We run field trials for teams who develop instruments for icy moons, and we build most of our own equipment. We need a lightweight lattice planetary lander: a full-size, unpowered structural prototype that stands in our hall or dry test yard with its instruments aboard. Teams rehearse mounting and access on it. Student engineers use it to follow how such a frame carries load, so the load paths in legs and body must be open to view. The instruments must be visible from all sides, yet safe from hands and falling dirt. The enclosure need not be sealed.

Two technicians re-pose the legs between trials, never during one, and may jack or prop the lander. A hoist sets it down gently. While being moved it may rock on to two feet with everything aboard, and must survive that undamaged.

We already own the instrument cases (width × length × height, mm): three of 120 × 200 × 80, four of 120 × 110 × 70 and one of 120 × 110 × 210. Each has four M5 threads in its base, 14 deep and 10 in from both sides. Cases must be exchangeable while the lander stands.

| Item | Target or limit |
|---|---|
| Quantity | 1 a year |
| Payload | 113 kg |
| Mass without instruments | 80 kg at most |
| Across the feet, normal stance | 2.8 m at most |
| Height, normal stance | 1.0 m at most |
| Clear height under the body | 300 mm at least |
| Leg settings | steps of 2° or finer, no slip under full payload |
| One foot raised, sole level | 120 mm at least |
| Ground slope, full payload | 10° |
| Floor pressure, on two feet | 0.2 MPa at most |
| Temperature | 0 to 40 °C |
| Parts and outside work | 60,000 dollars at most |

**Design reasoning**

**What two feet ask of a hip**

At its limits the lander weighs (80 + 113) × 9.81 = 1,893 N. Rocking on two feet puts 947 N on each, and that case sizes the structure.

I first settle the number of legs. Three always stand firm, but with one foot raised the lander falls. With four, the weight then lies close to the diagonal between two feet, where a light prop steadies it. I take four.

A straight raked leg would be simplest, but its sole tilts as the foot rises. So each leg has a thigh of 458 mm, falling 6° from hip to knee, and an upright shank of 425. The foot's force then passes through the knee, which carries almost no moment in this stance. The hip pays for it: 947 N × 458 cos 6° = 431 N m on two feet, 216 on four. I design for 440. Raising the thigh 18° and turning the knee as far back lifts the foot 458 × (sin 12° + sin 6°) = 143 mm with its sole level. An upright swing axis, 72 mm inboard of the hip, turns the leg 45° each way.

Motors are the obvious alternative to setting by hand. My mass estimate is 74 kg, which leaves 6 kg for twelve axes, or half a kilogram for each motor, reducer and brake. Nothing that light holds 431 N m, and the brief never asks for movement during a trial. The joints are set by hand and locked, so there are no cables, hoses or supply. The open frames and pierced knots in the carrier leave ways for a later harness.

**Holding a joint at any degree**

On a 10° slope a leg sees 1,893 × sin 10° / 4 = 82 N sideways. At 527 mm from the swing axis that is 43 N m, which friction can hold. One M10 screw pulls the swing pin's head on to two flanged bronze bushes with 27 kN. Two faces at a mean radius of 12.2 mm and a friction of 0.2 give 130 N m. Flats on the head key the pin to the hip fork, so both faces work.

The same clamp at the hip would need more than three times the force. There I use teeth. A single ring with one-degree steps needs 360 teeth, far too fine for a barrel 30 mm across. Two rings on one pin, of 40 and 45 teeth, step by 9° and 8°, and together they lock at every whole degree. At 440 N m the 40-tooth ring's flanks bear 440,000 / (10 × 40 × 1 × 11) = 100 MPa, and the pin's 18.5 mm neck sees 354 MPa in shear, so the pin is hardened 420 stainless. The knee needs only 82 × 0.492 = 40 N m on the slope, but takes the same pin.

The lugs' teeth are broached. In the knuckle fork the far barrel, with its 14 mm bore, blocks a broach, so those teeth are spark-eroded from the open end. Fork, lug and swing link are milled from 7075-T6.

Each fork has a tenon in the thigh's end, drawn in by two M8 screws of 17 kN. The lands lie 13 mm above and below the screws, so the joint stays closed up to 34 kN × 13 mm = 442 N m. The moment at that face is 947 × 0.431 = 408 N m. Those 8% are less than the scatter of a preload set by torque, so the joint may open on two feet until its lands stand further apart or its screws pull harder.

**Legs that show their load paths**

A closed tube would be stiffer in twist, but it hides what the students come to see. Thigh and shank are trusses milled from solid 7075-T6. Near the hip the thigh carries about 382 N m over chords 63 mm apart: 6.1 kN, or 46 MPa in the 13 mm lower chord. Bending at the nodes adds to that; I estimate a peak of 210 MPa, still to be tested. The bars are round and filleted to suit ball mills. For one set of legs, milling needs no tooling beyond fixtures.

A bare 26 mm post would press the floor with 947 / 531 = 1.8 MPa. The turned 6061 pad stands on a ring of 164 to 196 mm diameter, about 7,900 mm² after its slots, which gives 0.12 MPa. One M8 screw draws pad, cap, turned ankle and shank together.

**A clear box that carries nothing**

The cases stand in two rows on two floors. With a side rib beyond each row, the box comes out 424 mm wide, 646 long and 383 high. A load-bearing clear shell would put screw loads into acrylic. I run the payload through metal instead: floor, rib, sleeve, shim, chassis pad. Each of the eight pads has two M6 screws of 8 kN and holds 3.2 kN by friction; the payload is 1,109 N in all. The sleeves pass the acrylic with 1 mm of room all round.

Laser-melted ribs could be finer, but the cost limit decides for sand castings in A356, with limbs of 14 to 18 mm and twigs of 12. The floors are 12 mm 6061 plate, routed to a lattice. For the box, a one-piece moulded shell needs a mould for a single part. I use a routed tub and lid with laser-cut panes between them, the end panes hot-bent round the corners.

The chassis could be welded from tube, but that means dozens of coped joints in a jig, and welding softens tempered aluminium. One hollow A356 casting in printed sand needs no pattern, and its four hip faces are milled in one set-up. It asks for core-print holes along its hollow members. I estimate 80 MPa in it on two feet against a yield of about 85 as cast, so it goes out for T6, which gives about 165.

The box enters from below, so the chassis is open there. Two flat bars across the ribs' low pads close it.

Screws, dowel pins, foam tape and rubber nuts are bought.

**Putting it together and getting back in**

Carrier and box are built on a bench and raised into the chassis. Shims fill the gap at each pad, and the hatch goes on last, because it stands proud of the box. Then come hip forks, swing links, thighs and shanks, working outward.

To re-pose a leg, the technicians raise that corner on a screw stand for at least 200 kg, lock its nut, back off the M8 screw and push it in. The pin moves 13.5 mm and frees both rings. Under load the teeth bind, so the stand is essential. A jack alone can slip, so no pin is freed over one. The stand bears under the hip fork's lower ear, a flat 62 mm wide and 503 mm above the floor, and an 8 mm peg on its head enters the swing pin's bore. The head is round and 38 mm across: it must span the 32 mm mouth of the pin's seat, and the fork's plate and screws leave only 19 mm inboard of the peg. For that the swing pin goes in from below and its M10 screw from above; with the screw below, the stand would cover it. Half the weight there puts 947 × 0.035 = 33 N m on the fork's seat, where a foot puts 533.

The hatch opening is 184 × 218 mm and passes every case. The cases' screws sit under the floors, so for those on the deck the tub comes off downward first: 20 rim screws and four hangers. That is slow, and I accept it.

**Check against the brief**

- Quantity: met; no piece needs a production die or mould.
- Payload of 113 kg, also on two feet: missed, for want of reserve. I expect first yield in the knuckle fork from about 480 N m, a reserve of only a tenth over 440. That covers the normal stance only: a foot more than 465 mm out from its hip exceeds 440 N m on two feet, so the lander must not be moved with its legs splayed wider; the technicians bring them in first. Fork, tenon joint and thigh must be strengthened to hold 1.5 × 440 = 660 N m, the thigh with its sideways load too, at some cost in mass; the swing link's lug takes the same moment and must be checked for it.
- Mass: 74 kg estimated, to be weighed. The stronger legs and the rubber soles must fit into the 6 kg that is left.
- Across the feet: met, 2,523 mm over the pads' rims, of 2,800 allowed.
- Height: met, about 905 mm against 1,000.
- Clear height: met, 350 mm under the hanger screws' heads, where 300 are asked.
- Leg settings: steps of 2° or finer met, 1° at hip and knee, stepless at the swing. The teeth cannot slip; the swing clamp's grip is to be tested.
- Raised foot: met, 143 mm for the 120 needed, with the lander propped.
- Slope: to be tested; by calculation the swing clamp holds 130 N m against 43.
- Floor pressure: 0.12 MPa with the soles flat, but missed while the lander tilts, since a rigid sole then bears on its edge. A rubber sole must keep even its lower edge within 0.2 MPa. That takes more than the 947 / 0.2 = 4,735 mm² of an even pressure; area, thickness and hardness have to be worked out for the largest tilt.
- Temperature: met. From 20 °C to 0 or 40 the box shrinks or grows 0.6 mm more than the chassis, and has 1 mm inward and, up to the shims, 2 mm outward at each end.
- Case exchange: sizes fit; the handling is to be tried.
- Cost: not costed. Printed sand, cast ribs and flat-cut panes serve it, but all parts and outside work must be priced against the 60,000 dollars before release.
- Open to view: the load paths are, in the leg trusses, the chassis and, behind clear walls, the carrier. The instruments are only partly so: the chassis' flank hides a band up to about 175 mm high on each side. Sight lines have to be worked out, and the flanks slimmed if they fail.
- Hands and dirt: met; the box is shut on all six sides, with no gap over 2 mm.
- Hoist: the model has no lifting points yet. They must be chosen, and the chassis checked there for 193 kg, before the lander is lifted.

The main weakness is sideways load. The thigh is soft in twist: I estimate that 100 N on a free pad moves it 34 mm. With 250 N sideways on a pad as well as the two-foot load, the thigh comes to about 470 MPa against a yield of 500. Nothing in the legs absorbs a drop, so the hoist must set the lander down gently.

The model that follows has neither the stronger legs nor the rubber soles yet. To be done next:

1. Legs: resize and reweigh them; this holds up release.
2. Rubber soles: choose and try them on a tilted pad; this holds up release.
3. Chassis: choose and check the lifting points, and work out the sight lines past the flanks; this holds up release.
4. Cost: price all parts and outside work; this holds up release.

design.py (build123d, millimetres) builds the pieces and their assembly, and ends with product, the parts list, where each made piece names the folder of its shop programs. Its other words: bodies: what moves as one, the first standing still; joins: how the copies of a body hold; joints: a tree, each at 0 in the pose drawn; stops: copies that meet at the end of a range; order: each copy with the way it comes from, and how far; show: about six seconds of the product at work; carries: the load of its use; yearly: how many are made in a year; spec: the ratings, loads, sizes and flows of such a product; drives: what moves each axis; tools: tool points with their payload. Part 1 of 3:

FILE: design.py
"""Four-legged planetary lander, full-size structural prototype: hollow cast chassis, clear payload vault, milled lattice legs."""
import math
from functools import cache
from itertools import permutations, product as choices

from build123d import *


# ---- Skeleton ----
HIP_RADIUS, HIP_ANGLE = 625, 42.5  # the upright swing axes, from the middle of the chassis
COXA, THIGH, SHANK = 72, 458, 425  # swing axis to hip, hip to knee, knee to the top of the foot
SLOPE, FOOT_HIGH = 6, 67  # standing, the thighs fall by SLOPE and the shanks are upright
HIP_Z = FOOT_HIGH + SHANK + THIGH * math.sin(math.radians(SLOPE))
LEG_ANGLES = (-HIP_ANGLE, HIP_ANGLE, 180 - HIP_ANGLE, 180 + HIP_ANGLE)
SWING, FOLD = 45, 90  # each way about the swing axis; the thigh from level to straight down, the knee from straight to square
LIFT = 18  # the thigh above its stance, and the knee as far inward: the pad rises 143 and stays level

# ---- Screws: clearance hole, tap drill, pitch, countersink (ISO 10642) ----
# Those that clamp metal on metal for good have a locking patch (DIN 267-28), and their torque counts on top of the patch's
# Those that bear on plastic have none, and carry no more than its weight: M4 take 0.25 N m, M5 and M6 1 N m
CLEAR = {4: 4.5, 5: 5.5, 6: 6.6, 8: 9, 10: 10.5}
TAP_DRILL = {4: 3.3, 5: 4.2, 6: 5, 8: 6.8, 10: 8.5}
PITCH = {4: 0.7, 5: 0.8, 6: 1, 8: 1.25, 10: 1.5}
SINK = {d: 2.24 * d for d in (5, 8, 10)}
DRILL_POINT = 0.3  # a 118 degree point, over the diameter
LEAD_IN, PLAY = 0.5, 0.04  # chamfer on bores and spigots; what comes off a shaft that slides in

# ---- Swing hinge: one screw draws the pin's head on to the bushes and clamps the link against the far ear ----
# Two flats keep the pin from turning, so both bush flanges hold by dry friction (0.2) and the screw carries no torque
# The pin goes in from below and the screw from above: the lower ear stays free for the stand, whose peg enters the pin's bore
PIN_D, PIN_PLAY, PIN_ROOT, CLAMP, CLAMP_THREAD = 16, 0.07, 0.4, 10, 26  # pressing closes a bush by 0.025
PIN_HEAD, HEAD_FLATS, HEAD_CORNER, HEAD_EDGE = 31, 26, 5.5, 0.3
BUSH_D, BUSH_PRESS, BUSH_LONG, BUSH_MOUTH, FLANGE_D, FLANGE = 20, 0.05, 12, 0.6, 32, 3
EAR_GAP, PIN_GAP = 0.2, 1  # beside the flange under the pin's head; under the pin's end
RING_D, RING_BORE, RING_LONG, RING_SEAT = 12, 8.5, 10, 5.5  # hollow dowels round the M8 screws

# ---- Hip fork and swing link ----
FORK_BACK, FORK_FRONT, FORK_WIDE, FORK_WAIST, FORK_NOSE, FORK_ROOT = 35, 24, 62, 22, 5, 4
EAR_IN, EAR_OUT, EAR_PILOT = 24, 37, 6
HIP_BOLT, HIP_LUG_R, HIP_THREAD = (32, 55), 14, 22
SWING_HALF, SWING_WIDE, SWING_SHOULDER, SWING_TAIL, SWING_BOSS, SWING_STOP = 12, 60, 51, 22, 32, 8
SWING_SCREWS, SWING_THREAD = (4, 26), 8  # spare tie points: their screws only plug them, and no tether is drawn

# ---- Knuckles: the black forks and lugs at the links' ends ----
BARREL_R, BARREL_IN, BARREL_END, LUG_R, LUG_HALF, STOP_FROM = 15, 15.5, 42, 14.5, 15, 7
BARREL_PILOT, BARREL_FLOOR, BARREL_SEAT, LUG_ROOT, LUG_RELIEF = 17.5, 3, 17, 2, 5.2
LUG_BASE = BARREL_R * math.tan(math.radians(45 + (LIFT - SLOPE) / 2))  # the edge of the knee lug's base stops the bent knee
KNEE_TOE = (4, 9)  # the stop of the straight knee
BLOCK_FACE, BLOCK_HALF = 25, (38, 15)
SPOT_D, SPOT_DEEP, SPOT_X, SPOT_Y = 5, 3, 36, -30  # the jig holes in the sides of the end blocks, and in the shank's front
# Two M8 screws (class 10.9, 25 N m, 17 kN each) draw a fork on to the lands beside its tenon, which also stiffens its bridge
TENON_THICK, TENON_HALF, TENON_LONG, TENON_GAP, TENON_PLAY, TENON_ROOT, TENON_CORNER = 18, 30, 13, 0.15, 0.1, 2, 4
MORTISE_R, MORTISE_RUN, MORTISE_MOUTH = 25, 12, TENON_ROOT
FORK_SCREW_Y, FORK_SCREW_X, FORK_SCREW_SEAT, KNUCKLE_THREAD = 8.5, 23.5, 13.5, 12.5
# Two countersunk M8 screws (tightened alike) pass through the knee lug's spigots into the shank
SPIGOT_D, SPIGOT_Y, SPIGOT_LONG, SOCKET_DEEP, LUG_THREAD = 16, 26.5, 3.5, 4, 20.5

# ---- Hip and knee locks: the pin has two rings of involute teeth, one in the lug and one in a barrel of the fork ----
# Rings of 40 and 45 teeth make a vernier that locks at every whole degree. The screw only keeps the pin in and takes up the side play (12 N m).
TOOTH_MODULE, TOOTH_ANGLE, BACKLASH, LUG_TEETH, BARREL_TEETH, HOB_RUNOUT = 0.5, 20, 0.04, 40, 45, 2
ELECTRODE_RUNOUT = 15  # into the fork's slot: the far barrel would stop a broach, so the fork's teeth are spark-eroded from the barrel's end
LOCK_D, LOCK_NECK_D, LOCK_RING, LOCK_SCREW, LOCK_SCREW_LONG, LOCK_THREAD, LOCK_BUSH_D = 14, 18.5, 12, 8, 25, 22, 22
LOCK_SHOULDER, LOCK_SHIFT = LUG_HALF - LEAD_IN - LOCK_RING, LOCK_RING + 3 * LEAD_IN  # where the pin bears on its bush; how far it goes out to free both rings

# ---- Foot ----
SHANK_END, SHANK_THREAD = 372, 26
POST_D, POST_HIGH, CUP_D, CUP_HIGH, CUP_RIM, CUP_FLOOR_D, CUP_FLATS = 26, 32, (52, 84), 60, 3, 64, 30
CAP_D, CAP_BORE, CAP_THICK, PILOT_D, PILOT_DEEP = 81, 18.5, 4, 18, 5
PAD_R, PAD_SOLE, PAD_BILGE, PAD_HIGH = 109, (82, 98), 13, FOOT_HIGH - CAP_THICK
PAD_RIM, PAD_RING, PAD_HUB = (102, 27), (74, 80.5, 46), 44  # inner radius and height; radii and height; radius
PAD_TROUGHS = (11, 28)  # the floors outside and inside the ring
PAD_UNDER = ((73, 9), (73, 21), (34, 21), (34, 43), (24, 53))  # the hollow underside
PETALS, SLOT_WIDE, SLOT_FROM = 6, 12, 42
STAY_D, STAY_PRESS, STAY_LONG, STAY_FOOT, STAY_ANGLE = 8, 0.03, 80, (103.5, 13), 33

# ---- Vault ----
BAY_WIDE, BAY_Y, BAY_R, BAY_GAP = 430, (-304, 348), 24, 3  # between the chassis' pads; the gap all round the vault, which the lid's bevel leads in
VAULT_WIDE, VAULT_Y, VAULT_Z, VAULT_R = BAY_WIDE - 2 * BAY_GAP, (BAY_Y[0] + BAY_GAP, BAY_Y[1] - BAY_GAP), (355, 738), BAY_R - BAY_GAP
VAULT_LONG, VAULT_MID = VAULT_Y[1] - VAULT_Y[0], sum(VAULT_Y) / 2
PANE, RETURN, LIP_HIGH, LIP_THICK = 8, 100, 16, 9  # RETURN: how far the bent end panes reach along the sides
TAPE, SEAM_GAP, PANE_HOLE = 1, 1.5, 5.5  # foam tape (1.5 thick when free), open seams and wide holes take up the scatter of the bent panes
LIP_INSET = PANE + TAPE
TUB = dict(high=25, bevel=20, ledge=25, floor=6, inset=26)
LID = dict(high=35, bevel=6, ledge=16, floor=5, inset=18)
CELLS, CELL_RIB, CELL_R = (3, 4), 6, 8
PANE_Z = (VAULT_Z[0] + TUB["high"], VAULT_Z[1] - LID["high"])
PANE_HIGH, SIDE_LONG = PANE_Z[1] - PANE_Z[0], VAULT_LONG - 2 * (RETURN + SEAM_GAP)
END_SCREWS, SIDE_SCREWS, RETURN_SCREW = (70, 4), (120, 4), 55  # pitch and count along a rim; from the end
STRIP_WIDE, STRIP_HIGH, STRIP_R, STRIP_SCREWS = 44, PANE_HIGH - 2 * LIP_HIGH - 2, 4, (22, 80, 2, 4)
# The instruments go in and out by the rear hatch while the lander stands; the tub comes off downward for the screws under the deck
HATCH_AT, HATCH, HATCH_THICK, WINDOW, WINDOW_R = (79, 574), (224, 230), 3, (184, 218), 12
HATCH_SCREWS = (208, (61, 75, 89, 103))  # between the two rows; above and below the middle

# ---- Where the carrier is screwed to the chassis: end (-1 front, 1 rear), height, thickness of the vault there ----
# Pad, shim, sleeve, tie and rib are clamped metal on metal (M6 A4-80, 10 N m, 8 kN): each pad holds 3.2 kN by friction
# The ties close the chassis' open underside, with up to 1000 N each under the full payload. The vault is only a cover, and hangs under the ribs' feet.
MOUNTS = {"front top": (-1, 721, LID["inset"]), "front low": (-1, 409, PANE), "rear top": (1, 718, LID["inset"]), "rear low": (1, 440, PANE)}
RIB_X, MOUNT_PITCH, MOUNT_THICK, MOUNT_THREAD, MOUNT_SEAT = 162, 30, 16, 15, (46, 20)
SLEEVE_D, SLEEVE_HOLE, RIB_GAP, SHIM, SHIM_R = 14, 16, 1, (46, 16, 1), 3  # the shims are picked from 0.3 to 2 thick to fill what is left
TIE, TIE_THREAD = (380, 20, LID["inset"] - PANE), 12
TUB_BOSS_D, TUB_HOLE = 20, 7.5
SIDE_MOUNT_Z, SIDE_MOUNT_THICK, WELL_NUT = 719, 19, (12.7, 16)  # rubber nuts (body, flange) steady the lid and let it grow

RIB_HALF, RIB_SPOT, DECK_SPOT, CARRIER_BLEND, EDGE_THREAD = 11, 70, 104, 1, 14
PLATE_WIDE, PLATE_THICK, PLATE_RIM, PLATE_WEB = 2 * (RIB_X - RIB_HALF), 12, 25, 6
PLATE_BAY, BAY_X = (100, 90), 70  # two rows of cross-braced bays; the instruments are screwed down at their corners
DECK = dict(y=40, z=452, bays=5, bolts=(-190, 22, 240))
SHELF = dict(y=-45, z=596, bays=3, bolts=(-150, 60))
SPIDER_SPAN, SPIDER_Z, SPIDER_TOPS, SPIDER_FRONT = 190, 700, (-95, 175), (-246, 585)
INSTRUMENT, SMALL_INSTRUMENT, TALL_INSTRUMENT, INSTRUMENT_FOOT = (120, 200, 80), (120, 110, 70), (120, 110, 210), 10
# A box's size, its floor, its row (-1 or 1), and its place in bays from the floor's middle
BOXES = {
    "Instrument": [(INSTRUMENT, DECK, *at) for at in ((-1, -1.5), (1, -1.5), (-1, 1.5))],
    "Small instrument": [(SMALL_INSTRUMENT, SHELF, *at) for at in choices((-1, 1), repeat=2)],
    "Tall instrument": [(TALL_INSTRUMENT, DECK, 1, 2)],
}
PAYLOAD_KG = 113

# ---- Chassis ----
# Under the full payload the chassis bears 35 MPa on four feet and 80 MPa on two. As cast it yields at about 85 MPa;
# for reserve it goes to an outside heat treater for T6 (165 MPa) before it is cut, since the shop ages only wrought alloys
CHASSIS_BLEND = 1.5
PAD_FLAT, CROWN_FLAT, FLAT = 12, 904, (50, 20)  # flats where the gates were, and three to stand on upside down for milling
WALL_SHARE, WALL_LEAST, WALL_MOST = 0.45, 6, 14  # the wall grows with a member's radius


def run(radius, *names):
    """Struts of one radius from node to node."""
    return [(a, b, radius) for a, b in zip(names, names[1:])]


def hip_boss(end, back, side, up):
    """The node behind one of a hip fork's four screws."""
    turn, out = math.radians(HIP_ANGLE), HIP_RADIUS - FORK_BACK - back
    across = HIP_BOLT[0] * side
    return (out * math.cos(turn) + across * math.sin(turn), end * (out * math.sin(turn) - across * math.cos(turn)), HIP_Z + HIP_BOLT[1] * up, HIP_LUG_R)


# A node is x, y, z, radius and, if it is flattened, its share along each axis. This is the +x half; a primed name lies on the other.
THIN_X, THIN_Y, THIN_Z = (0.55, 1, 1), (1, 0.75, 1), (1, 1, 0.7)
CHASSIS_NODES = {
    "crown front": (25, -400, 892, 14), "crown back": (44, -324, 880, 18), "arch": (68, -399, 826, 18), "brow": (120, -402, 770, 15),
    "ray": (270, -408, 636, 14), "ray foot": (366, -404, 538, 20), "ridge": (128, -62, 819, 17), "ridge rear": (168, 72, 781, 16),
    "front shoulder": (250, -98, 740, 20), "rear shoulder": (248, 100, 742, 20), "side pad": (224, 0, SIDE_MOUNT_Z, 15),
    "front rib": (308, -105, 668, 25), "rear rib": (310, 98, 668, 25),
    "bulge": (385, 0, 560, 88, THIN_X), "front flank": (340, -172, 560, 56, THIN_X), "rear flank": (338, 168, 552, 62, THIN_X),
    "front eave": (238, -298, 704, 16), "front horn": (306, -260, 688, 14), "front waist": (300, -224, 586, 11), "front arm": (356, -262, 582, 19),
    "front hub": (392, -342, 562, 23), "front shin": (324, -246, 458, 17), "front heel": (232, -284, 414, 14), "front corner": (212, -308, 412, 13),
    "front brace": (252, -250, 472, 6),
    "rear eave": (242, 342, 708, 18), "rear horn": (296, 316, 688, 13), "rear arm": (342, 305, 636, 17), "rear neck": (276, 298, 622, 15),
    "rear waist": (312, 278, 556, 38, THIN_Y), "rear beam": (364, 314, 545, 22), "rear hub": (404, 358, 556, 17),
    "rear shin": (332, 326, 480, 16), "rear heel": (238, 346, 448, 20),
    **{f"{name} {what}": (x, BAY_Y[end > 0] + 8 * end, z, 14) for name, (end, z, _) in MOUNTS.items()
       for what, x in (("pad", 186), ("pad end", 116 if name == "front top" else 124))},
    **{f"{name} {where}{tip}": hip_boss(end, back, side, 1 if "top" in name else -1) for name, (end, _, _) in MOUNTS.items()
       for where, side in (("in", -1), ("out", 1)) for tip, back in (("", 18), (" tip", -7))},
}
CHASSIS_CORED = [
    *run(13, "crown front", "arch"), *run(14, "arch", "brow"), *run(13, "brow", "ray"), *run(14, "ray", "ray foot"),
    *run(14, "crown back'", "crown back", "ridge"), *run(13, "ridge'", "ridge", "ridge rear", "ridge rear'"), *run(14, "ridge rear", "rear shoulder"),
    *run(20, "front shoulder", "front rib"), *run(20, "rear shoulder", "rear rib"), *run(30, "front rib", "bulge", "rear rib"),
    *run(64, "bulge", "front flank"), *run(70, "bulge", "rear flank"), *run(13, "front eave", "front horn"), *run(16, "front horn", "front rib"),
    *run(24, "front flank", "front arm"), *run(17, "front arm", "front hub"), *run(17, "front flank", "front shin"),
    *run(40, "rear flank", "rear waist"), *run(28, "rear waist", "rear beam"), *run(18, "rear hub", "rear beam", "rear shin"),
    *run(16, "rear waist", "rear neck"), *run(13, "rear eave", "rear neck", "rear arm"), *run(14, "rear waist", "rear heel"), *run(12, "rear arm", "rear rib"),
]
CHASSIS_SOLID = [
    *run(14, "crown front", "crown front'"), *run(11, "crown front", "crown back", "arch"), *run(6, "brow", "front top pad end"), *run(9, "ridge", "front shoulder"),
    *run(12, "front shoulder", "side pad", "rear shoulder"), *run(13, "front top pad", "front eave"), *run(6, "front eave", "front waist"),
    *run(10, "front horn", "front arm"), *run(9, "front arm", "front waist"), *run(6, "front waist", "front brace", "front heel"),
    *run(12, "front hub", "front shin", "ray foot"), *run(12, "front shin", "front heel"), *run(13, "front heel", "front corner", "front low pad"),
    *run(14, "front top out", "front hub", "front low out"), *run(10, "front top out", "front top in", "ray foot"), *run(15, "ray foot", "front low in"),
    *run(14, "rear top pad", "rear eave"), *run(12, "rear eave", "rear horn", "rear arm"), *run(12, "rear shin", "rear heel"),
    *run(14, "rear heel", "rear low pad"), *run(14, "rear arm", "rear top out"), *run(10, "rear top out", "rear top in"),
    *run(13, "rear top in", "rear hub"), *run(11, "rear hub", "rear low in"), *run(7, "rear shin", "rear low out"), *run(8, "rear low in", "rear low out"),
    *[(f"{name} {a}", f"{name} {a} {b}", 14) for name in MOUNTS for a, b in (("pad", "end"), ("in", "tip"), ("out", "tip"))],
]
# The holes that the cores' prints leave: on the strut between two nodes, how far along it, which way out, diameter, reach.
CORE_PORTS = [
    ("arch", "brow", 0, (-1, -3, -1), 12, 30), ("brow", "ray", 0, (0, -1, 0), 10, 26), ("brow", "ray", 0.85, (-1, -1, -1), 10, 26),
    ("ray", "ray foot", 0.55, (-1, -1, -1), 10, 26), ("ray", "ray foot", 1, (-1, 1, 1), 12, 34),
    ("crown back", "ridge", 0, (0, 0, -1), 12, 32), ("crown back", "ridge", 0.35, (3, -1, 0), 10, 26), ("crown back", "ridge", 0.7, (3, -1, 0), 10, 26),
    ("ridge", "ridge'", 0.18, (0, -1, 0), 14, 24), ("ridge rear", "ridge rear'", 0.1, (0, -1, 0), 12, 30), ("ridge rear", "ridge rear'", 0.3, (0, 1, 0), 10, 26),
    ("front shoulder", "front rib", 0.2, (1, 0, 1), 12, 36), ("rear shoulder", "rear rib", 0.2, (1, 0, 1), 12, 36),
    ("bulge", "front flank", 0.25, (-1, 0, -1), 30, 90), ("bulge", "front flank", 1, (-1, 0, 0), 22, 60), ("bulge", "rear flank", 1, (-1, 0, 0), 24, 60),
    ("bulge", "front flank", 0.2, (1, 0, 1), 14, 80), ("bulge", "rear flank", 0.3, (2, 0, -1), 14, 75),
    ("front eave", "front horn", 0.3, (1, -2, 0), 10, 26), ("front horn", "front rib", 0.3, (-1, 0, 0), 10, 30), ("front arm", "front hub", 1, (-2, -1, 0), 16, 38),
    ("front flank", "front shin", 0.7, (-1, 0, 0), 12, 30), ("rear waist", "rear beam", 0, (0, 3, -1), 22, 50), ("rear beam", "rear hub", 0.2, (-2, 3, 0), 14, 36),
    ("rear neck", "rear arm", 0.9, (0, 1, 0), 14, 30), ("rear eave", "rear neck", 0, (1, 3, 0), 14, 32), ("rear waist", "rear heel", 0.9, (1, 2, 0), 10, 32),
]
DRIVER_HOLE = 10  # through each ray, in line with the vault screw behind it
CLAMP_HOLES = ((384, 0), (345, -150), (345, 160))  # they hold the casting on the table, and drain it

# ---- Links: they lie along x from their upper hinge; z is up on the thigh and outward on the shank ----
# A chord is its diameter and its corners; those between its ends also have the radius of the bend and the chord's diameter in it.
# A brace is its diameter, the fillet at its ends, and these ends: a point, or the member that it meets and the x at which it does.
# Braces stand a little apart where they meet a chord, and the smallest eyes are left out, so that a ball mill reaches all round them
# Loaded and on two feet (440 N m at the hip) the thigh bears 210 MPa and the shank 60; with 250 N sideways on the pad as well, 470 and 220, against a yield of 500
OPEN_FILLET, DEEP_FILLET, FLARE = 3.5, 5.5, 28  # for the 6 ball mill; where only the longer 10 reaches; the length over which a chord swells into an elbow
THIGH_BLOCK, SHANK_BLOCK = (61, 6), (56, 4)  # where an end block ends, and the radius of its edges there
BLOCK_CROWN = 180  # that face is domed, so that the ball mill's shank clears it
THIGH_TOP, THIGH_LOW = 26, -37
THIGH_CHORDS = {
    "low": (13, (36, 0, -4), (52, 0, THIGH_LOW, 22, 16), (393, 0, THIGH_LOW, 22, 15), (424, 0, -4)),
    "top": (14, (34, 0, 0), (56, 0, THIGH_TOP, 22, 16), (402, 0, THIGH_TOP, 22, 16), (424, 0, 0)),
    "skew": (11, (55, -26, 0), (152, -24, 1, 200, 11), (335, 24, 5, 200, 11), (403, 26, 0)),
}
THIGH_BRACES = {
    "heel": (7, DEEP_FILLET, ("low", 97), (50, 0, 6)),
    "rising 1": (8, DEEP_FILLET, ("low", 102), ("top", 156)),
    "falling 1": (7, DEEP_FILLET, ("low", 175), ("rising 1", 139)),
    "crossing": (6, DEEP_FILLET, ("top", 112), ("rising 1", 130)),
    "rising 2": (8, OPEN_FILLET, ("low", 179), ("skew", 232)),
    "falling 2": (8, OPEN_FILLET, ("low", 305), ("skew", 254)),
    "rising 3": (8, OPEN_FILLET, ("low", 310), ("top", 362)),
    "post 1": (8, OPEN_FILLET, ("skew", 236), ("top", 222)),
    "post 2": (8, OPEN_FILLET, ("skew", 256), ("top", 292)),
}
STEM_TIP, STEM_R, STEM_ROOT = 318, (9, 18), 358  # the cone on the shank's sole; where the chords turn into it
SHANK_CHORDS = {
    "side": (9, (36, -28, 0), (58, -45, 1, 15, 12), (266, -45, 4, 200, 9), (STEM_ROOT, -35, -3, 11, 10), (STEM_ROOT, -8, -1)),
    "inner": (9, (39, 5, -7), (60, 5, -41, 15, 14), (STEM_ROOT, 5, -38, 11, 10), (STEM_ROOT, 1, -8)),
    "outer": (9, (38, 20, 0), (58, 21, 18, 15, 12), (172, 15, 18, 400, 9), (264, 14, 32, 200, 9), (STEM_ROOT, 16, 29, 11, 10), (STEM_ROOT, 4, 7)),
}
SHANK_BRACES = {
    "top side": (5, DEEP_FILLET, ("side", 102), (50, 0, 2)),
    "top inner": (6, DEEP_FILLET, ("inner", 102), (50, 13, 2)),
    "upper inner": (6, OPEN_FILLET, ("inner", 107), ("outer", 182)),
    "upper side": (5, DEEP_FILLET, ("side", 106), ("upper inner", 163)),
    "waist": (5, DEEP_FILLET, ("inner", 194), ("upper inner", 155)),
    "lower side": (6, OPEN_FILLET, ("side", 264), ("outer", 186)),
    "lower inner": (5, OPEN_FILLET, ("inner", 198), ("outer", 260)),
    "fork side": (5, OPEN_FILLET, ("side", 269), (STEM_TIP, 0, 0)),
    "fork outer": (5, OPEN_FILLET, ("outer", 266), (STEM_TIP, 0, 0)),
}

# The carrier's two side ribs stand in the plane x = 0, its two top spiders and its front web lie in z = 0. They are sand-cast, not laser-melted
RIB_BOLTS = {
    **{f"deck {k}": (y, DECK["z"]) for k, y in enumerate(DECK["bolts"], 1)}, **{f"shelf {k}": (y, SHELF["z"]) for k, y in enumerate(SHELF["bolts"], 1)},
    **{f"top {k}": (y + way * SPIDER_SPAN / 2, SPIDER_Z) for k, (y, way) in enumerate(choices(SPIDER_TOPS, (-1, 1)), 1)},
    **{f"front {k}": (SPIDER_FRONT[0], SPIDER_FRONT[1] + way * SPIDER_SPAN / 2) for k, way in enumerate((-1, 1), 1)},
}
RIB_SPOTS = [(at, DECK_SPOT if "deck" in name else RIB_SPOT) for name, at in RIB_BOLTS.items()]
RIB_FEET = [VAULT_MID + way * (VAULT_LONG - 2 * TUB["inset"] + CELL_RIB) / CELLS[1] for way in (-1, 1)]  # over two of the tub's ribs
RIB_TIES = {"knot": (185, 585), "bow": (300, 575), "heel 1": (RIB_FEET[0], 422), "heel 2": (RIB_FEET[1], 422)}  # pierced, for clamping and harness ties
RIB_PADS = {name: (VAULT_Y[end > 0] - end * (LID["inset"] + RIB_GAP), z) for name, (end, z, _) in MOUNTS.items()}
TWIG = 6  # the radius of the twigs and their knots
RIB_FORKS = {"post": (-250, 590), "low front": (-198, 543), "low middle": (-64, 524), "low rear": (212, 518), "high front": (-75, 648),
             "stem": (41, 524), "high stem": (70, 648), "rail 1": (-105, 702), "rail 2": (170, 702)}  # where twigs leave the limbs
RIB_KNOTS = {"twig 1": (-205, 630), "twig 2": (-135, 500), "twig 3": (-30, 590), "twig 4": (125, 510), "twig 5": (140, 645)}
RIB_NODES = {
    **{name: (0, *at, 17, (0.85, 1, 1)) for name, at in RIB_BOLTS.items()}, **{name: (0, *at, 12) for name, at in RIB_TIES.items()},
    **{name: (0, *at, 8) for name, at in RIB_FORKS.items()}, **{name: (0, *at, TWIG) for name, at in RIB_KNOTS.items()},
    **{f"foot {k}": (0, y, PANE_Z[0] - 12, 10) for k, y in enumerate(RIB_FEET, 1)},
    **{name + what: (x, y - 10 * MOUNTS[name][0], z, 15, THIN_Z) for name, (y, z) in RIB_PADS.items() for what, x in (("", 0), (" left", -27), (" right", 27))},
}
RIB_STRUTS = [
    *run(9, "front top", "front 2", "top 1", "rail 1", "top 2", "top 3", "rail 2", "top 4", "rear top"),
    *run(9, "front low", "deck 1", "heel 1", "deck 2", "heel 2", "deck 3", "rear low"), *run(9, "heel 1", "foot 1"), *run(9, "heel 2", "foot 2"),
    *run(8, "front low", "front 1", "post", "front 2"), *run(8, "top 4", "bow", "deck 3"),
    *run(8, "front 1", "low front", "shelf 1", "low middle", "deck 2", "stem", "shelf 2", "knot", "low rear", "deck 3"),
    *run(7, "top 1", "shelf 1", "high front", "top 2"), *run(7, "shelf 2", "high stem", "top 3"), *run(7, "knot", "top 4"),
    *run(TWIG, "front 2", "twig 1", "post", "low front", "twig 2", "low middle", "twig 3", "high front", "rail 1"), *run(TWIG, "twig 1", "shelf 1"), *run(TWIG, "twig 2", "heel 1"),
    *run(TWIG, "rail 2", "twig 5", "high stem", "twig 3", "stem", "twig 4", "low rear", "bow"), *run(TWIG, "twig 5", "knot"), *run(TWIG, "shelf 2", "twig 4", "heel 2"),
    *[strut for name in MOUNTS for strut in run(15, name + " left", name, name + " right")],
]
SPIDER_TIPS = {f"{what} {way}": (x, way * SPIDER_SPAN / 2, 0, 11) for way in (-1, 1) for what, x in (("knee", 120), ("tip", 158))}
SPIDER_ARMS = [(f"knee {way}", f"tip {way}", 11) for way in (-1, 1)]
SPIDER_NODES = {**SPIDER_TIPS, "hub": (32, 0, 0, 8), "side": (124, 0, 0, TWIG),
                **{f"{what} {way}": (x, way * y, 0, radius) for way in (-1, 1) for what, x, y, radius in (("fork", 72, 46, 7), ("twig", 34, 90, TWIG))}}
SPIDER_STRUTS = [*SPIDER_ARMS, *run(7, "hub", "hub'"), *run(7, "knee -1", "fork -1", "hub", "fork 1", "knee 1"), *run(TWIG, "knee -1", "side", "knee 1"),
                 *run(TWIG, "twig -1'", "twig -1", "fork -1", "side", "fork 1", "twig 1", "twig 1'"), *run(TWIG, "twig -1", "knee -1"), *run(TWIG, "twig 1", "knee 1")]
# The front web: two bowed limbs, tied to each other and to the ribs by twigs
WEB_NODES = {**SPIDER_TIPS, "shoulder": (84, 44, 0, 8), "chest": (54, -8, 0, 8), "waist": (40, -72, 0, 8), "hip": (46, -146, 0, 8),
             **{name: (*at, 0, TWIG) for name, at in {"crown": (42, 100), "neck": (22, 48), "side": (128, -4), "flank": (92, -48), "heel": (104, -152)}.items()}}
WEB_STRUTS = [*SPIDER_ARMS, *run(8, "knee 1", "shoulder", "chest", "waist", "hip"), *[(name, name + "'", TWIG) for name in ("crown", "neck", "chest", "waist", "hip")],
              *run(TWIG, "knee 1", "crown", "neck", "chest"), *run(TWIG, "crown", "shoulder", "side", "flank", "waist"),
              *run(TWIG, "knee 1", "side", "knee -1", "heel", "hip"), *run(TWIG, "flank", "knee -1")]


# ---- Flowing frames: a cage of four-sided tubes round a skeleton of nodes and struts, smoothed to one skin ----
def corners_round(ways):
    """Shares the sphere round a node among its struts: the directions of the corners, and each strut's ring of four."""
    if len(ways) < 3:
        axis = (ways[0] - ways[1]).normalized() if len(ways) == 2 else ways[0]
        u = axis.cross(Vector(0, 0, 1) if abs(axis.Z) < 0.9 else Vector(1, 0, 0)).normalized()
        return dict(enumerate((u, axis.cross(u), -u, u.cross(axis)))), [[0, 1, 2, 3], [3, 2, 1, 0]][:len(ways)]
    ways = [(w + Vector(k, k * k, k ** 3) * 1e-6).normalized() for k, w in enumerate(ways)]
    poles, left = {}, {}
    for i, j, k in permutations(range(len(ways)), 3):
        normal = (ways[j] - ways[i]).cross(ways[k] - ways[i]).normalized()
        if i < min(j, k) and all(normal.dot(w - ways[i]) < 1e-10 for w in ways):
            poles[i, j, k] = normal
            left.update({edge: (i, j, k) for edge in ((i, j), (j, k), (k, i))})

    def sweep(a, b, axis):
        p, q = (v - axis * v.dot(axis) for v in (poles[left[b, a]], poles[left[a, b]]))
        return (math.atan2(p.cross(q).dot(axis), p.dot(q)) + 1e-3) % math.tau

    edges = [e for e in left if e[0] < e[1]]
    wanted = [4 * sweep(a, b, ways[a]) / math.tau for a, b in edges]
    own = [[k for k, e in enumerate(edges) if a in e] for a in range(len(ways))]
    fits = [c for c in choices(range(3), repeat=len(edges)) if all(sum(c[k] for k in ks) == 4 for ks in own)]
    sides = dict(zip(edges, min(fits, key=lambda c: sum((n - w) ** 2 for n, w in zip(c, wanted)))))
    same = {t: t for t in poles}
    for (a, b), n in sides.items():
        if n == 0:
            same = {t: same[left[a, b]] if s == same[left[b, a]] else s for t, s in same.items()}
    corners = {s: sum((poles[t] for t in same if same[t] == s), Vector()).normalized() for s in set(same.values())}
    for (a, b), n in sides.items():
        if n == 2:
            axis = (ways[a] - ways[b]).normalized()
            corners[a, b] = poles[left[b, a]].rotate(Axis((0, 0, 0), axis), math.degrees(sweep(a, b, axis) / 2))
    rings = []
    for a in range(len(ways)):
        ring, b = [], next(j for i, j in left if i == a)
        while len(ring) < 4:
            edge = (min(a, b), max(a, b))
            ring += [edge, same[left[a, b]]][2 - sides[edge]:]
            b = sum(left[a, b]) - a - b
        rings.append(ring)
    return corners, rings


def cage(nodes, struts, blend, hollow=None):
    """Points on the skin, the way out at each, and the quads between them. A node is (x, y, z, radius[, squeeze along x, y, z]), a strut (node, node, radius);
    blend is the radius in the crotches over the node's. With hollow, a list of struts: the skin of the room inside these."""
    at = {name: Vector(n[:3]) for name, n in nodes.items()}
    squeeze = {name: Vector(n[4] if len(n) > 4 else (1, 1, 1)) for name, n in nodes.items()}
    points, outs, quads, ends = [], [], [], {}

    def add_point(centre, offset, by, radius):
        offset = Vector(*(a * b for a, b in zip(offset, by)))
        wall = min(max(WALL_SHARE * radius, WALL_LEAST), WALL_MOST) if hollow else 0
        outs.append(offset.normalized())
        points.append(centre + offset - outs[-1] * wall)
        return len(points) - 1

    def add_tube(rings):
        quads.extend([p[k], p[(k + 1) % 4], q[(k + 1) % 4], q[k]] for p, q in zip(rings, rings[1:]) for k in range(4))

    for name, node in nodes.items():
        mine = [s for s in struts if name in s[:2]]
        if hollow and not any(s in hollow for s in mine):
            continue
        others = [s[1] if s[0] == name else s[0] for s in mine]
        spans = [at[other] - at[name] for other in others]
        corners, rings = corners_round([s.normalized() for s in spans])
        index, fillet_r = {}, node[3] * blend
        for key, way in corners.items():
            reach = []
            for span, strut, ring in zip(spans, mine, rings):
                if key in ring:
                    cos = max(way.dot(span.normalized()), 0)
                    crotch = (min(strut[2], node[3]) + fillet_r) / math.sqrt(1 - cos * cos) - fillet_r
                    reach.append(min(crotch, 0.38 * span.length / max(cos, 0.01)))
            index[key] = add_point(at[name], way * max(sum(reach) / len(reach), node[3]), squeeze[name], node[3])
        for other, span, strut, ring in zip(others, spans, mine, rings):
            ends[name, other] = [index[key] for key in ring]
            if hollow and strut not in hollow:  # the room ends in the root of a solid strut
                middle = sum((points[k] for k in ends[name, other]), Vector()) / 4 + span.normalized() * (0.3 * node[3])
                dome = [len(points) + k for k in range(4)]
                points.extend([(points[k] + middle) / 2 for k in ends[name, other]])
                outs.extend([Vector()] * 4)
                add_tube([ends[name, other], dome])
                quads.append(dome)
        if len(mine) == 1:
            quads.append(ends[name, others[0]][::-1])
    for a, b, radius in hollow or struts:
        axis, length = (at[b] - at[a]).normalized(), (at[b] - at[a]).length
        flat = Plane(at[a], z_dir=axis)
        seen = [[flat.to_local_coords(points[k]) for k in ring] for ring in (ends[a, b], ends[b, a][::-1])]
        phases = [math.atan2(*(sum(f(math.atan2(p.Y, p.X) - k * math.pi / 2) for k, p in enumerate(ring)) for f in (math.sin, math.cos))) for ring in seen]
        shift = round((phases[0] - phases[1]) / (math.pi / 2))
        twist = phases[1] + shift * math.pi / 2 - phases[0]
        first, last = max(p.Z for p in seen[0]), min(p.Z for p in seen[1])
        free = (last - first) / (nodes[a][3] + nodes[b][3])
        rings = [ends[a, b]]
        for along in (first + 2.5 * nodes[a][3], last - 2.5 * nodes[b][3]) if free > 4.5 else ((first + last) / 2,) if free > 0.9 else ():
            t = along / length
            by = squeeze[a] * (1 - t) + squeeze[b] * t
            ways = [flat.x_dir * math.cos(turn) + flat.y_dir * math.sin(turn) for turn in (phases[0] + twist * t + k * math.pi / 2 for k in range(4))]
            rings.append([add_point(at[a] + axis * length * t, way * radius, by, radius) for way in ways])
        add_tube(rings + [[ends[b, a][::-1][(k + shift) % 4] for k in range(4)]])
    return points, outs, quads


def patches(points, outs, quads):
    """The 4 x 4 poles of each quad's bicubic patch. The cage is first let out until the skin passes through its points."""
    round_it = [[] for _ in points]
    for quad in quads:
        for k in range(4):
            round_it[quad[k]].append((quad[(k + 1) % 4], quad[(k + 2) % 4], quad[k - 1]))
    net = list(points)
    for last in (False,) * 3 + (True,):
        inner = {(v, b): (net[v] * len(fan) + (net[b] + net[d]) * 2 + net[c]) / (len(fan) + 5) for v, fan in enumerate(round_it) for b, c, d in fan}
        skin = [sum((inner[v, b] for b, _, _ in fan), Vector()) / len(fan) for v, fan in enumerate(round_it)]
        if not last:
            net = [n + out * (0.8 * out.dot(p - s)) for n, out, p, s in zip(net, outs, points, skin)]
    edge = {(v, d): (inner[v, b] + inner[v, d]) / 2 for v, fan in enumerate(round_it) for b, _, d in fan}
    return [[[skin[a], edge[a, d], edge[d, a], skin[d]],
             [edge[a, b], inner[a, b], inner[d, a], edge[d, c]],
             [edge[b, a], inner[b, c], inner[c, d], edge[c, d]],
             [skin[b], edge[b, c], edge[c, b], skin[c]]] for a, b, c, d in quads]


def flowing(nodes, struts, blend, hollow=None):
    """The frame as one solid; with hollow, the rooms inside it."""
    faces = [Face.make_bezier_surface(poles) for poles in patches(*cage(nodes, struts, blend, hollow))]
    return Part([Solid(Shell(group)) for group in Face.sew_faces(faces)])


def both_sides(nodes, *lists):
    """A half frame's nodes and its lists of struts, with their mirror image in x."""
    def other(name):
        return name[:-1] if name.endswith("'") else name + "'"

    nodes = {**nodes, **{other(name): (-n[0], *n[1:]) for name, n in nodes.items()}}
    return nodes, *(struts + [(other(a), other(b), r) for a, b, r in struts if b != other(a)] for struts in lists)


def sewn(part, tolerance):
    """The part with one tolerance at all corners of its skin's patches."""
    for vertex in part.vertices():
        vertex.wrapped.TShape().Tolerance(tolerance)
    return part


# ---- Shared features ----
def at_face(origin, out):
    """A plane on a face, with z out of the metal."""
    return Plane(origin, z_dir=out)


def turned(*points):
    """A solid of revolution about z through (radius, z) points."""
    with BuildPart() as part:
        with BuildSketch(Plane.XZ):
            Polygon(*points, align=None)
        revolve(axis=Axis.Z)
    return part.part


@cache
def tapped(size, deep, spare=3):
    """A blind thread down from z = 0, with the tap drill's hole beneath it."""
    r, floor = TAP_DRILL[size] / 2, deep + spare * PITCH[size]
    return turned((0, 2), (size / 2, 2), (size / 2, -deep), (r, -deep), (r, -floor), (0, -floor - 2 * r * DRILL_POINT))


@cache
def socket(d, deep):
    """A reamed blind hole down from z = 0, with its lead-in."""
    return turned((0, 1), (d / 2 + LEAD_IN + 1, 1), (d / 2, -LEAD_IN), (d / 2, -deep), (0, -deep - d * DRILL_POINT))


def round_outline(radius, *corners):
    """A closed anticlockwise outline; None stands for an arc about the origin, tangent from the corner before to the corner after."""
    with BuildLine() as outline:
        points = []
        for before, corner, after in zip(corners[-1:] + corners, corners, corners[1:] + corners[:1]):
            if corner:
                points.append([corner])
                continue
            start, end = (math.atan2(p[1], p[0]) + way * math.acos(radius / math.hypot(*p)) for p, way in ((before, 1), (after, -1)))
            points.append([(radius * math.cos(a), radius * math.sin(a)) for a in (start + (end - start) % math.tau * t for t in (0, 0.5, 1))])
            ThreePointArc(*points[-1])
        for a, b in zip(points, points[1:] + points[:1]):
            Line(a[-1], b[0])
    return Face(outline.wire())


def tipped(point, angle):
    return tuple(Vector(point).rotate(Axis.Z, angle))[:2]


def bore(d, start, end):
    """A through bore between two faces along z, with a lead-in at each."""
    r = d / 2
    return turned((0, start), (r + LEAD_IN, start), (r, start + LEAD_IN), (r, end - LEAD_IN), (r + LEAD_IN, end), (0, end))


def grid_cells(wide, long, counts):
    """Size and middles of the pockets that fill a rectangle, with ribs between them."""
    pitch = [(size + CELL_RIB) / count for size, count in zip((wide, long), counts)]
    return [p - CELL_RIB for p in pitch], GridLocations(*pitch, *counts).local_locations


# ---- Chassis ----
HIP_FRAMES = [Rot(0, 0, angle) * Pos(HIP_RADIUS, 0, HIP_Z) for angle in LEG_ANGLES]
HIP_SCREWS = [(side * HIP_BOLT[0], up * HIP_BOLT[1]) for side in (-1, 1) for up in (-1, 1)]
HIP_RINGS = (HIP_SCREWS[0], HIP_SCREWS[3])
MOUNT_XS = [side * (RIB_X + way * MOUNT_PITCH / 2) for side in (-1, 1) for way in (-1, 1)]
MOUNT_SEATS = {name: [at_face((x, BAY_Y[end > 0] + end * MOUNT_THICK, z), (0, end, 0)) for x in MOUNT_XS] for name, (end, z, _) in MOUNTS.items()}
SIDE_SEATS = [at_face((side * (BAY_WIDE / 2 + SIDE_MOUNT_THICK), 0, SIDE_MOUNT_Z), (side, 0, 0)) for side in (-1, 1)]
GATE_FLATS, PILLAR_FLATS = ([Plane(Vector(side * RIB_X, *CHASSIS_NODES[f"{name} pad"][1:3]) + (0, 0, up * PAD_FLAT), x_dir=(1, 0, 0), z_dir=(0, 0, up))
                             for name in names for side in (-1, 1)] for names, up in ((("front low", "rear low"), -1), (("rear top",), 1)))
CROWN = Plane((0, CHASSIS_NODES["crown front"][1], CROWN_FLAT))


@cache
def chassis_as_cast():
    """The skin, and what the cores take out of it: the rooms and their prints."""
    nodes, struts, cored = both_sides(CHASSIS_NODES, CHASSIS_CORED + CHASSIS_SOLID, CHASSIS_CORED)
    prints = []
    for side, (a, b, share, out, d, reach) in choices((1, -1), CORE_PORTS):
        x, y, z = Vector(nodes[a][:3]) * (1 - share) + Vector(nodes[b][:3]) * share
        prints.append(Solid.make_cylinder(d / 2, reach, at_face((side * x, y, z), (side * out[0], *out[1:]))))
    for side in (1, -1):
        start = (side * MOUNT_XS[-1], CHASSIS_NODES["brow"][1] + 25, MOUNTS["front top"][1])
        prints.append(Solid.make_cylinder(DRIVER_HOLE / 2, 55, at_face(start, (0, -1, 0))))
    return flowing(nodes, struts, CHASSIS_BLEND), flowing(nodes, struts, CHASSIS_BLEND, cored).solids() + prints


def chassis_cuts():
    """What is milled and drilled off the casting."""
    with BuildPart() as skim:
        with BuildSketch():
            SlotCenterToCenter(*FLAT)
        extrude(amount=20)
    cuts = [flat * skim.part for flat in (*GATE_FLATS, *PILLAR_FLATS, CROWN)]
    with BuildPart() as way_in:  # the vault goes up between the pads
        with BuildSketch(Plane((0, VAULT_MID, VAULT_Z[0]))):
            RectangleRounded(*vault_outline(-BAY_GAP))
        extrude(amount=VAULT_Z[1] - VAULT_Z[0] + BAY_GAP)
    cuts.append(way_in.part)
    seats = [at_face((side * RIB_X, BAY_Y[end > 0] + end * MOUNT_THICK, z), (0, end, 0)) for end, z, _ in MOUNTS.values() for side in (-1, 1)]
    for seat in seats + SIDE_SEATS:  # flats for the heads of the vault's screws
        with BuildPart() as flat:
            with BuildSketch(Plane(seat.origin + seat.z_dir * MOUNT_SEAT[1] / 2, x_dir=seat.z_dir)):
                SlotCenterToCenter(*MOUNT_SEAT, rotation=90)
            extrude(amount=26, both=True)
        cuts.append(flat.part)
    for seat in sum(MOUNT_SEATS.values(), SIDE_SEATS):
        cuts.append(seat * Cylinder(CLEAR[6] / 2, 50))
    for hip in HIP_FRAMES:
        cuts.append(hip * Pos(20 - FORK_BACK, 0, 0) * Box(40, 130, 180))
        for screw in HIP_SCREWS:
            face = hip * at_face((-FORK_BACK, *screw), (1, 0, 0)).location
            cuts.append(face * (tapped(8, HIP_THREAD, 2) + socket(RING_D, RING_SEAT) if screw in HIP_RINGS else tapped(8, HIP_THREAD, 2)))
    return cuts + [Pos(side * x, y, HIP_Z + 20) * Cylinder(CLEAR[6] / 2, 220) for side in (-1, 1) for x, y in CLAMP_HOLES]


@cache
def make_chassis():
    skin, cores = chassis_as_cast()
    cuts = chassis_cuts()
    with BuildPart() as chassis:
        add(skin)
        add(cores + cuts, mode=Mode.SUBTRACT, clean=False)
    return sewn(chassis.part, 0.1)


# ---- Hinge parts ----
ALONG_Y = Rot(-90, 0, 0)
LUG_CLOCK = Rot(0, SLOPE, 0) * ALONG_Y  # the lugs are broached so that both rings of teeth line up in the stance
CLAMP_SEAT = BARREL_IN + BARREL_PILOT + BARREL_FLOOR


def tooth_radius(teeth, modules):
    """So many modules outside the pitch circle."""
    return TOOTH_MODULE * (teeth / 2 + modules)


def tooth_flanks(teeth, inside):
    """Three points on each flank, anticlockwise round a pin's ring of teeth or round its toothed hole."""
    pitch = tooth_radius(teeth, 0)
    radii = [tooth_radius(teeth, modules) for modules in ((-1.25, 0, 1.25) if inside else (-1.25, 0, 1))]

    def involute(radius):
        angle = math.acos(min(pitch * math.cos(math.radians(TOOTH_ANGLE)) / radius, 1))
        return math.tan(angle) - angle

    half = (math.pi * TOOTH_MODULE / 2 - (0 if inside else BACKLASH)) / (2 * pitch) + involute(pitch)
    return [[tipped((r, 0), 360 * k / teeth + way * math.degrees(half - involute(r))) for r in radii[::-way]] for k in range(teeth) for way in (-1, 1)]


@cache
def toothed(teeth, start, end, inside=False):
    """A ring of teeth along z, or what the broach or electrode takes out for it."""
    flanks = tooth_flanks(teeth, inside)
    with BuildPart() as ring:
        with BuildSketch(Plane.XY.offset(start)):
            with BuildLine():
                for flank, following in zip(flanks, flanks[1:] + flanks[:1]):
                    ThreePointArc(*flank)
                    Line(flank[-1], following[0])
            make_face()
        extrude(amount=end - start)
    return ring.part


@cache
def lug_bore():
    """Along y: the seat of the bush, then the broached teeth."""
    seat, crest = LOCK_BUSH_D / 2, tooth_radius(LUG_TEETH, -1)
    hole = turned((0, -LUG_HALF), (seat + LEAD_IN, -LUG_HALF), (seat, LEAD_IN - LUG_HALF), (seat, LOCK_SHOULDER), (crest, LOCK_SHOULDER),
                  (crest, LUG_HALF - LEAD_IN), (crest + LEAD_IN, LUG_HALF), (0, LUG_HALF))
    return LUG_CLOCK * (hole + toothed(LUG_TEETH, 0, LUG_HALF, True))


def head_section(play=0):
    """A pin's head, or without play its seat: round, with two flats that face along y."""
    with BuildSketch() as section:
        Circle((PIN_HEAD - play) / 2)
        Rectangle(2 * PIN_HEAD, HEAD_FLATS - play, mode=Mode.INTERSECT)
        fillet([v for v in section.vertices() if abs(v.Y) > 1], HEAD_CORNER - play / 2)
    return section.sketch


def head_seat(deep):
    """The seat down from z = 0; one countersink leads the round and the flats in."""
    mouth = PIN_HEAD / 2 + LEAD_IN
    with BuildPart() as seat:
        extrude(head_section(), amount=-deep)
        Cone(0, mouth, mouth, align=(Align.CENTER, Align.CENTER, Align.MAX))
    return seat.part


@cache
def make_hip_fork():
    """About the swing axis; x points out along the leg."""
    seat = head_seat(EAR_OUT)
    with BuildPart() as fork:
        with BuildSketch(Plane.YZ.offset(-FORK_BACK)) as plate:
            Rectangle(FORK_WIDE, 2 * (HIP_BOLT[1] - HIP_LUG_R + 4))
            with Locations(*HIP_SCREWS):
                Circle(HIP_LUG_R)
            fillet([v for v in plate.vertices() if abs(v.Y) < HIP_BOLT[1] and abs(v.X) < FORK_WIDE / 2 + 1 and abs(v.Y) > EAR_OUT], 6)
            with Locations((-FORK_WAIST - 10, 0), (FORK_WAIST + 10, 0)):
                RectangleRounded(20, 2 * (EAR_IN - FORK_ROOT), 9, mode=Mode.SUBTRACT)
        extrude(amount=FORK_BACK - FORK_FRONT)
        for start, end in ((-EAR_OUT, -EAR_IN), (EAR_IN + EAR_GAP, EAR_OUT)):
            with BuildSketch(Plane.XY.offset(start)):
                with Locations((-FORK_NOSE, 0)):
                    Circle(FORK_WIDE / 2)
                    Rectangle(FORK_FRONT, FORK_WIDE, align=(Align.MAX, Align.CENTER))
                split(bisect_by=Plane.YZ.offset(-FORK_FRONT))
            extrude(amount=end - start)
            with BuildSketch(Plane.XZ) as root:
                with Locations((-FORK_FRONT, (start + end) / 2)):
                    Rectangle(FORK_ROOT, end - start + 2 * FORK_ROOT, align=(Align.MIN, Align.CENTER))
                with Locations((FORK_ROOT - FORK_FRONT, start - FORK_ROOT), (FORK_ROOT - FORK_FRONT, end + FORK_ROOT)):
                    Circle(FORK_ROOT, mode=Mode.SUBTRACT)
            extrude(amount=FORK_WIDE / 2, both=True)
        with Locations(*[at_face((-FORK_FRONT, *screw), (1, 0, 0)) for screw in HIP_SCREWS]):
            Hole(CLEAR[8] / 2, FORK_BACK - FORK_FRONT + 1)
        with Locations(*[at_face((-FORK_BACK, *screw), (-1, 0, 0)) for screw in HIP_RINGS]):
            CounterSinkHole(RING_D / 2, RING_D / 2 + LEAD_IN, RING_SEAT, 90)
        with Locations((0, 0, EAR_OUT)):
            add(seat, mode=Mode.SUBTRACT)
        with Locations((0, 0, -EAR_IN)):
            Cylinder(PIN_D / 2, 2 * EAR_PILOT, mode=Mode.SUBTRACT)
        add(Pos(0, 0, -EAR_OUT) * turned((0, 0), (SINK[CLAMP] / 2, 0), (CLEAR[CLAMP] / 2, (SINK[CLAMP] - CLEAR[CLAMP]) / 2), (CLEAR[CLAMP] / 2, 9), (0, 9)), mode=Mode.SUBTRACT)
    return fork.part


SWING_SEATS = [at_face((x, side * SWING_WIDE / 2, 0), (0, side, 0)) for x in SWING_SCREWS for side in (-1, 1)]


@cache
def make_swing_link():
    """The flats behind the swing axis stop on the fork's plate. The lug's upper toe stops the raised thigh, the lower one the folded thigh."""
    top, rise, lock = EAR_IN - FLANGE, LIFT - SLOPE, lug_bore()
    toe = (tipped((BARREL_R, STOP_FROM), rise), (BARREL_R * math.tan(math.radians(45 - rise / 2)), BARREL_R))
    stop_from = tipped((SWING_STOP, FORK_FRONT), 90 - SWING)
    stop_to = (stop_from[0] + (SWING_WIDE / 2 - stop_from[1]) * math.tan(math.radians(SWING)), SWING_WIDE / 2)
    half = [(COXA + 20, LUG_HALF), (SWING_SHOULDER, LUG_HALF), (SWING_SHOULDER, SWING_WIDE / 2), stop_to, stop_from]
    root = SWING_SHOULDER - COXA
    side = round_outline(LUG_R, (-2 * COXA, -SWING_HALF), (root, -SWING_HALF), (-BARREL_R, -BARREL_R), (-STOP_FROM, -BARREL_R), None,
                         *toe, (-STOP_FROM, BARREL_R), (root, SWING_HALF), (-2 * COXA, SWING_HALF))
    plan = round_outline(SWING_TAIL, *half, None, *[(x, -y) for x, y in half[::-1]])
    with BuildPart() as swing:
        with BuildSketch() as outline:
            add(plan)
            fillet([v for v in outline.vertices() if abs(v.X - SWING_SHOULDER) < 0.01], 6)
        extrude(amount=top, both=True)
        with BuildSketch(Plane.XZ.shift_origin((COXA, 0, 0))):
            add(side)
        extrude(amount=SWING_WIDE, both=True, mode=Mode.INTERSECT)
        Cylinder(SWING_BOSS / 2, 2 * top)
        add([bore(BUSH_D, -top, top), Pos(COXA, 0, 0) * lock], mode=Mode.SUBTRACT)
        with Locations(*SWING_SEATS):
            add(tapped(5, SWING_THREAD + 2), mode=Mode.SUBTRACT)
    return swing.part


FORK_SEATS = [at_face((FORK_SCREW_X, side * FORK_SCREW_Y, 0), (-1, 0, 0)) for side in (-1, 1)]
LUG_SEATS = [at_face((LUG_BASE, side * SPIGOT_Y, 0), (-1, 0, 0)) for side in (-1, 1)]
MORTISE_FLOOR = BLOCK_FACE + TENON_LONG + TENON_GAP

def mortise_plan(gap=0):
    """What a disc cutter sweeps out of the thigh's end face; less the gap, the plan of the fork's tenon."""
    with BuildSketch() as plan:
        with Locations((MORTISE_FLOOR - MORTISE_R, 0)):
            SlotCenterToCenter(2 * MORTISE_RUN, 2 * (MORTISE_R - gap), rotation=90)
    return plan.sketch


@cache
def make_knuckle_fork():
    """About its hinge, which lies along y. The bridge between the barrels meets the lug's toes; the screws lie sunk in it."""
    plan = mortise_plan(TENON_GAP)
    lock = ALONG_Y * (bore(2 * tooth_radius(BARREL_TEETH, -1), 0, BARREL_END) + toothed(BARREL_TEETH, 0, BARREL_END, True))
    with BuildPart() as fork:
        with BuildSketch(Plane.YZ.offset(BLOCK_FACE)):
            RectangleRounded(2 * TENON_HALF, TENON_THICK - TENON_PLAY, TENON_CORNER)
        extrude(amount=TENON_LONG)
        chamfer(fork.edges().group_by(Axis.X)[-1], LEAD_IN)
        extrude(plan, amount=TENON_THICK, both=True, mode=Mode.INTERSECT)
        with BuildSketch(Plane.XZ):
            Circle(BARREL_R)
            Rectangle(BLOCK_FACE, 2 * BARREL_R, align=(Align.MIN, Align.CENTER))
        extrude(amount=BARREL_END, both=True)
        fillet([e for e in fork.edges().filter_by(Plane.YZ) if abs(e.center().X - BLOCK_FACE) < 0.01 and abs(e.center().Y) <= TENON_HALF + 1 and abs(e.center().Z) < BARREL_R - 1], TENON_ROOT)
        with Locations((-BARREL_R, 0, 0)):
            Box(4 * BARREL_R, 2 * BARREL_IN, 4 * BARREL_R, mode=Mode.SUBTRACT)
        with Locations(*FORK_SEATS):
            Hole(CLEAR[8] / 2)
            Cylinder(FORK_SCREW_SEAT / 2, BLOCK_FACE, align=(Align.CENTER, Align.CENTER, Align.MIN), mode=Mode.SUBTRACT)
        add(lock, mode=Mode.SUBTRACT)
        with Locations(at_face((0, -BARREL_IN, 0), (0, 1, 0))):
            Cylinder(LOCK_D / 2, 2 * BARREL_PILOT, mode=Mode.SUBTRACT)
        with Locations(at_face((0, -BARREL_END, 0), (0, -1, 0))):
            CounterBoreHole(CLEAR[LOCK_SCREW] / 2, BARREL_SEAT / 2, BARREL_END - CLAMP_SEAT, BARREL_END)
    return fork.part


@cache
def make_knee_lug():
    """Its toe stops the straight knee; on the inner side it is relieved for the fork's bridge."""
    r, lock = (SPIGOT_D - PLAY) / 2, lug_bore()
    spigot = turned((0, 0), (r, 0), (r, SPIGOT_LONG - LEAD_IN), (r - LEAD_IN, SPIGOT_LONG), (0, SPIGOT_LONG))
    relief = LUG_BASE - LUG_RELIEF
    side = round_outline(LUG_R, tipped((BARREL_R, 0), -45), (LUG_BASE, -relief), (LUG_BASE, -BARREL_R), (BLOCK_FACE, -BARREL_R), (BLOCK_FACE, BARREL_R),
                         (STOP_FROM, BARREL_R), None, (-BARREL_R, KNEE_TOE[1]), (-BARREL_R, KNEE_TOE[0]), None)
    with BuildPart() as lug:
        with BuildSketch(Plane.XZ):
            add(side)
            with Locations((relief, -relief)):
                Circle(LUG_RELIEF, mode=Mode.SUBTRACT)
        extrude(amount=BLOCK_HALF[0], both=True)
        with BuildSketch() as plan:
            Rectangle(2 * BLOCK_FACE, 2 * LUG_HALF)
            with Locations((LUG_BASE, 0)):
                Rectangle(BLOCK_FACE - LUG_BASE, 2 * BLOCK_HALF[0], align=(Align.MIN, Align.CENTER))
            fillet(plan.vertices().sort_by_distance((LUG_BASE, 0, 0))[:2], LUG_ROOT)
        extrude(amount=BARREL_R, both=True, mode=Mode.INTERSECT)
        with Locations(*[at_face((BLOCK_FACE, side * SPIGOT_Y, 0), (1, 0, 0)) for side in (-1, 1)]):
            add(spigot)
        with Locations(*LUG_SEATS):
            CounterSinkHole(CLEAR[8] / 2, SINK[8] / 2, counter_sink_angle=90)
        add(lock, mode=Mode.SUBTRACT)
    return lug.part


SWING_PIN = (EAR_OUT - EAR_IN - LEAD_IN, 2 * EAR_IN + EAR_PILOT - PIN_GAP)  # length of head and shank
LOCK_ENDS = (PIN_GAP - BARREL_IN - BARREL_PILOT, BARREL_END - LEAD_IN)
LOCK_FACE = at_face((0, 0, LOCK_ENDS[0]), (0, 0, -1))
LOCK_RINGS = ((LUG_TEETH, LOCK_SHOULDER, LOCK_SHOULDER + LOCK_RING), (BARREL_TEETH, LOCK_ENDS[1] - LOCK_RING, LOCK_ENDS[1]))


def pin_outline(head, shank):
    """From the small end up; z = 0 is under the head."""
    r, big = (PIN_D - PIN_PLAY) / 2, (PIN_HEAD - PIN_PLAY) / 2
    return [(r - LEAD_IN, -shank), (r, LEAD_IN - shank), (r, 0), (big - HEAD_EDGE, 0), (big, HEAD_EDGE), (big, head - LEAD_IN), (big - LEAD_IN, head)]


@cache
def make_swing_pin():
    section, (head, shank) = head_section(PIN_PLAY), SWING_PIN
    with BuildPart() as pin:
        with BuildSketch(Plane.XZ) as half:
            Polygon((0, -shank), *pin_outline(head, shank), (0, head), align=None)
            fillet(half.vertices().sort_by_distance((PIN_D / 2, 0, 0))[0], PIN_ROOT)
        revolve(axis=Axis.Z)
        extrude(section, amount=head + shank, both=True, mode=Mode.INTERSECT)
        Hole(TAP_DRILL[CLAMP] / 2)
        with Locations((0, 0, -shank)):
            Cylinder(CLAMP / 2, 2 * CLAMP_THREAD, mode=Mode.SUBTRACT)
    return pin.part


def lock_outline():
    """The knuckle pin before its teeth are cut, from the small end up: shank, the lug's ring, neck, the barrel's ring."""
    r, neck = (LOCK_D - PIN_PLAY) / 2, LOCK_NECK_D / 2
    small, big = ([(tooth_radius(teeth, 1) - less, z) for less, z in ((LEAD_IN, start), (0, start + LEAD_IN), (0, end - LEAD_IN), (LEAD_IN, end))]
                  for teeth, start, end in LOCK_RINGS)
    return [(r - LEAD_IN, LOCK_ENDS[0]), (r, LOCK_ENDS[0] + LEAD_IN), (r, LOCK_SHOULDER), *small,
            (neck, small[-1][1] + 2 * (small[-1][0] - neck)), (neck, big[0][1] - 2 * (big[0][0] - neck)), *big]


@cache
def make_knuckle_pin():
    """z = 0 is the middle of the lug."""
    gaps = [Pos(0, 0, (start + end) / 2) * Cylinder(BARREL_R, LOCK_RING + 2 * HOB_RUNOUT) - toothed(teeth, start - HOB_RUNOUT, end + HOB_RUNOUT) for teeth, start, end in LOCK_RINGS]
    with BuildPart() as pin:
        with BuildSketch(Plane.XZ) as half:
            Polygon((0, LOCK_ENDS[0]), *lock_outline(), (0, LOCK_ENDS[1]), align=None)
            fillet(half.vertices().sort_by_distance((LOCK_D / 2, LOCK_SHOULDER, 0))[0], PIN_ROOT)
        revolve(axis=Axis.Z)
        add(gaps, mode=Mode.SUBTRACT)
        with Locations(LOCK_FACE):
            add(tapped(LOCK_SCREW, LOCK_THREAD), mode=Mode.SUBTRACT)
    return pin.part


@cache
def make_bush():
    """z = 0 is under the flange."""
    r, inner = (BUSH_D + BUSH_PRESS) / 2, PIN_D / 2
    return turned((inner, -BUSH_LONG), (r - LEAD_IN, -BUSH_LONG), (r, LEAD_IN - BUSH_LONG), (r, 0), (FLANGE_D / 2, 0), (FLANGE_D / 2, FLANGE),
                  (inner + BUSH_MOUTH, FLANGE), (inner, FLANGE - BUSH_MOUTH))


@cache
def make_knuckle_bush():
    """The unlocked lug turns on it; it stands proud of the lug, and bears on the fork. z = 0 is the middle of the lug."""
    r, inner, start, end = (LOCK_BUSH_D + BUSH_PRESS) / 2, LOCK_D / 2, -BARREL_IN, LOCK_SHOULDER
    return turned((inner, start), (r, start), (r, end - LEAD_IN), (r - LEAD_IN, end), (inner + BUSH_MOUTH, end), (inner, end - BUSH_MOUTH))


@cache
def make_ring_dowel():
    with BuildPart() as ring:
        Cylinder((RING_D - PLAY) / 2, RING_LONG)
        chamfer(ring.edges().filter_by(GeomType.CIRCLE), LEAD_IN)
        Hole(RING_BORE / 2)
    return ring.part


# ---- Links ----
SPOT_FACES = [at_face((SPOT_X, side * BLOCK_HALF[0], 0), (0, side, 0)) for side in (-1, 1)]
FRONT_SPOT = at_face((SPOT_X, SPOT_Y, BLOCK_HALF[1]), (0, 0, 1))
MORTISE_THREADS = [at_face((MORTISE_FLOOR, side * FORK_SCREW_Y, 0), (-1, 0, 0)) for side in (-1, 1)]
LUG_SOCKETS = [at_face((BLOCK_FACE, side * SPIGOT_Y, 0), (-1, 0, 0)) for side in (-1, 1)]
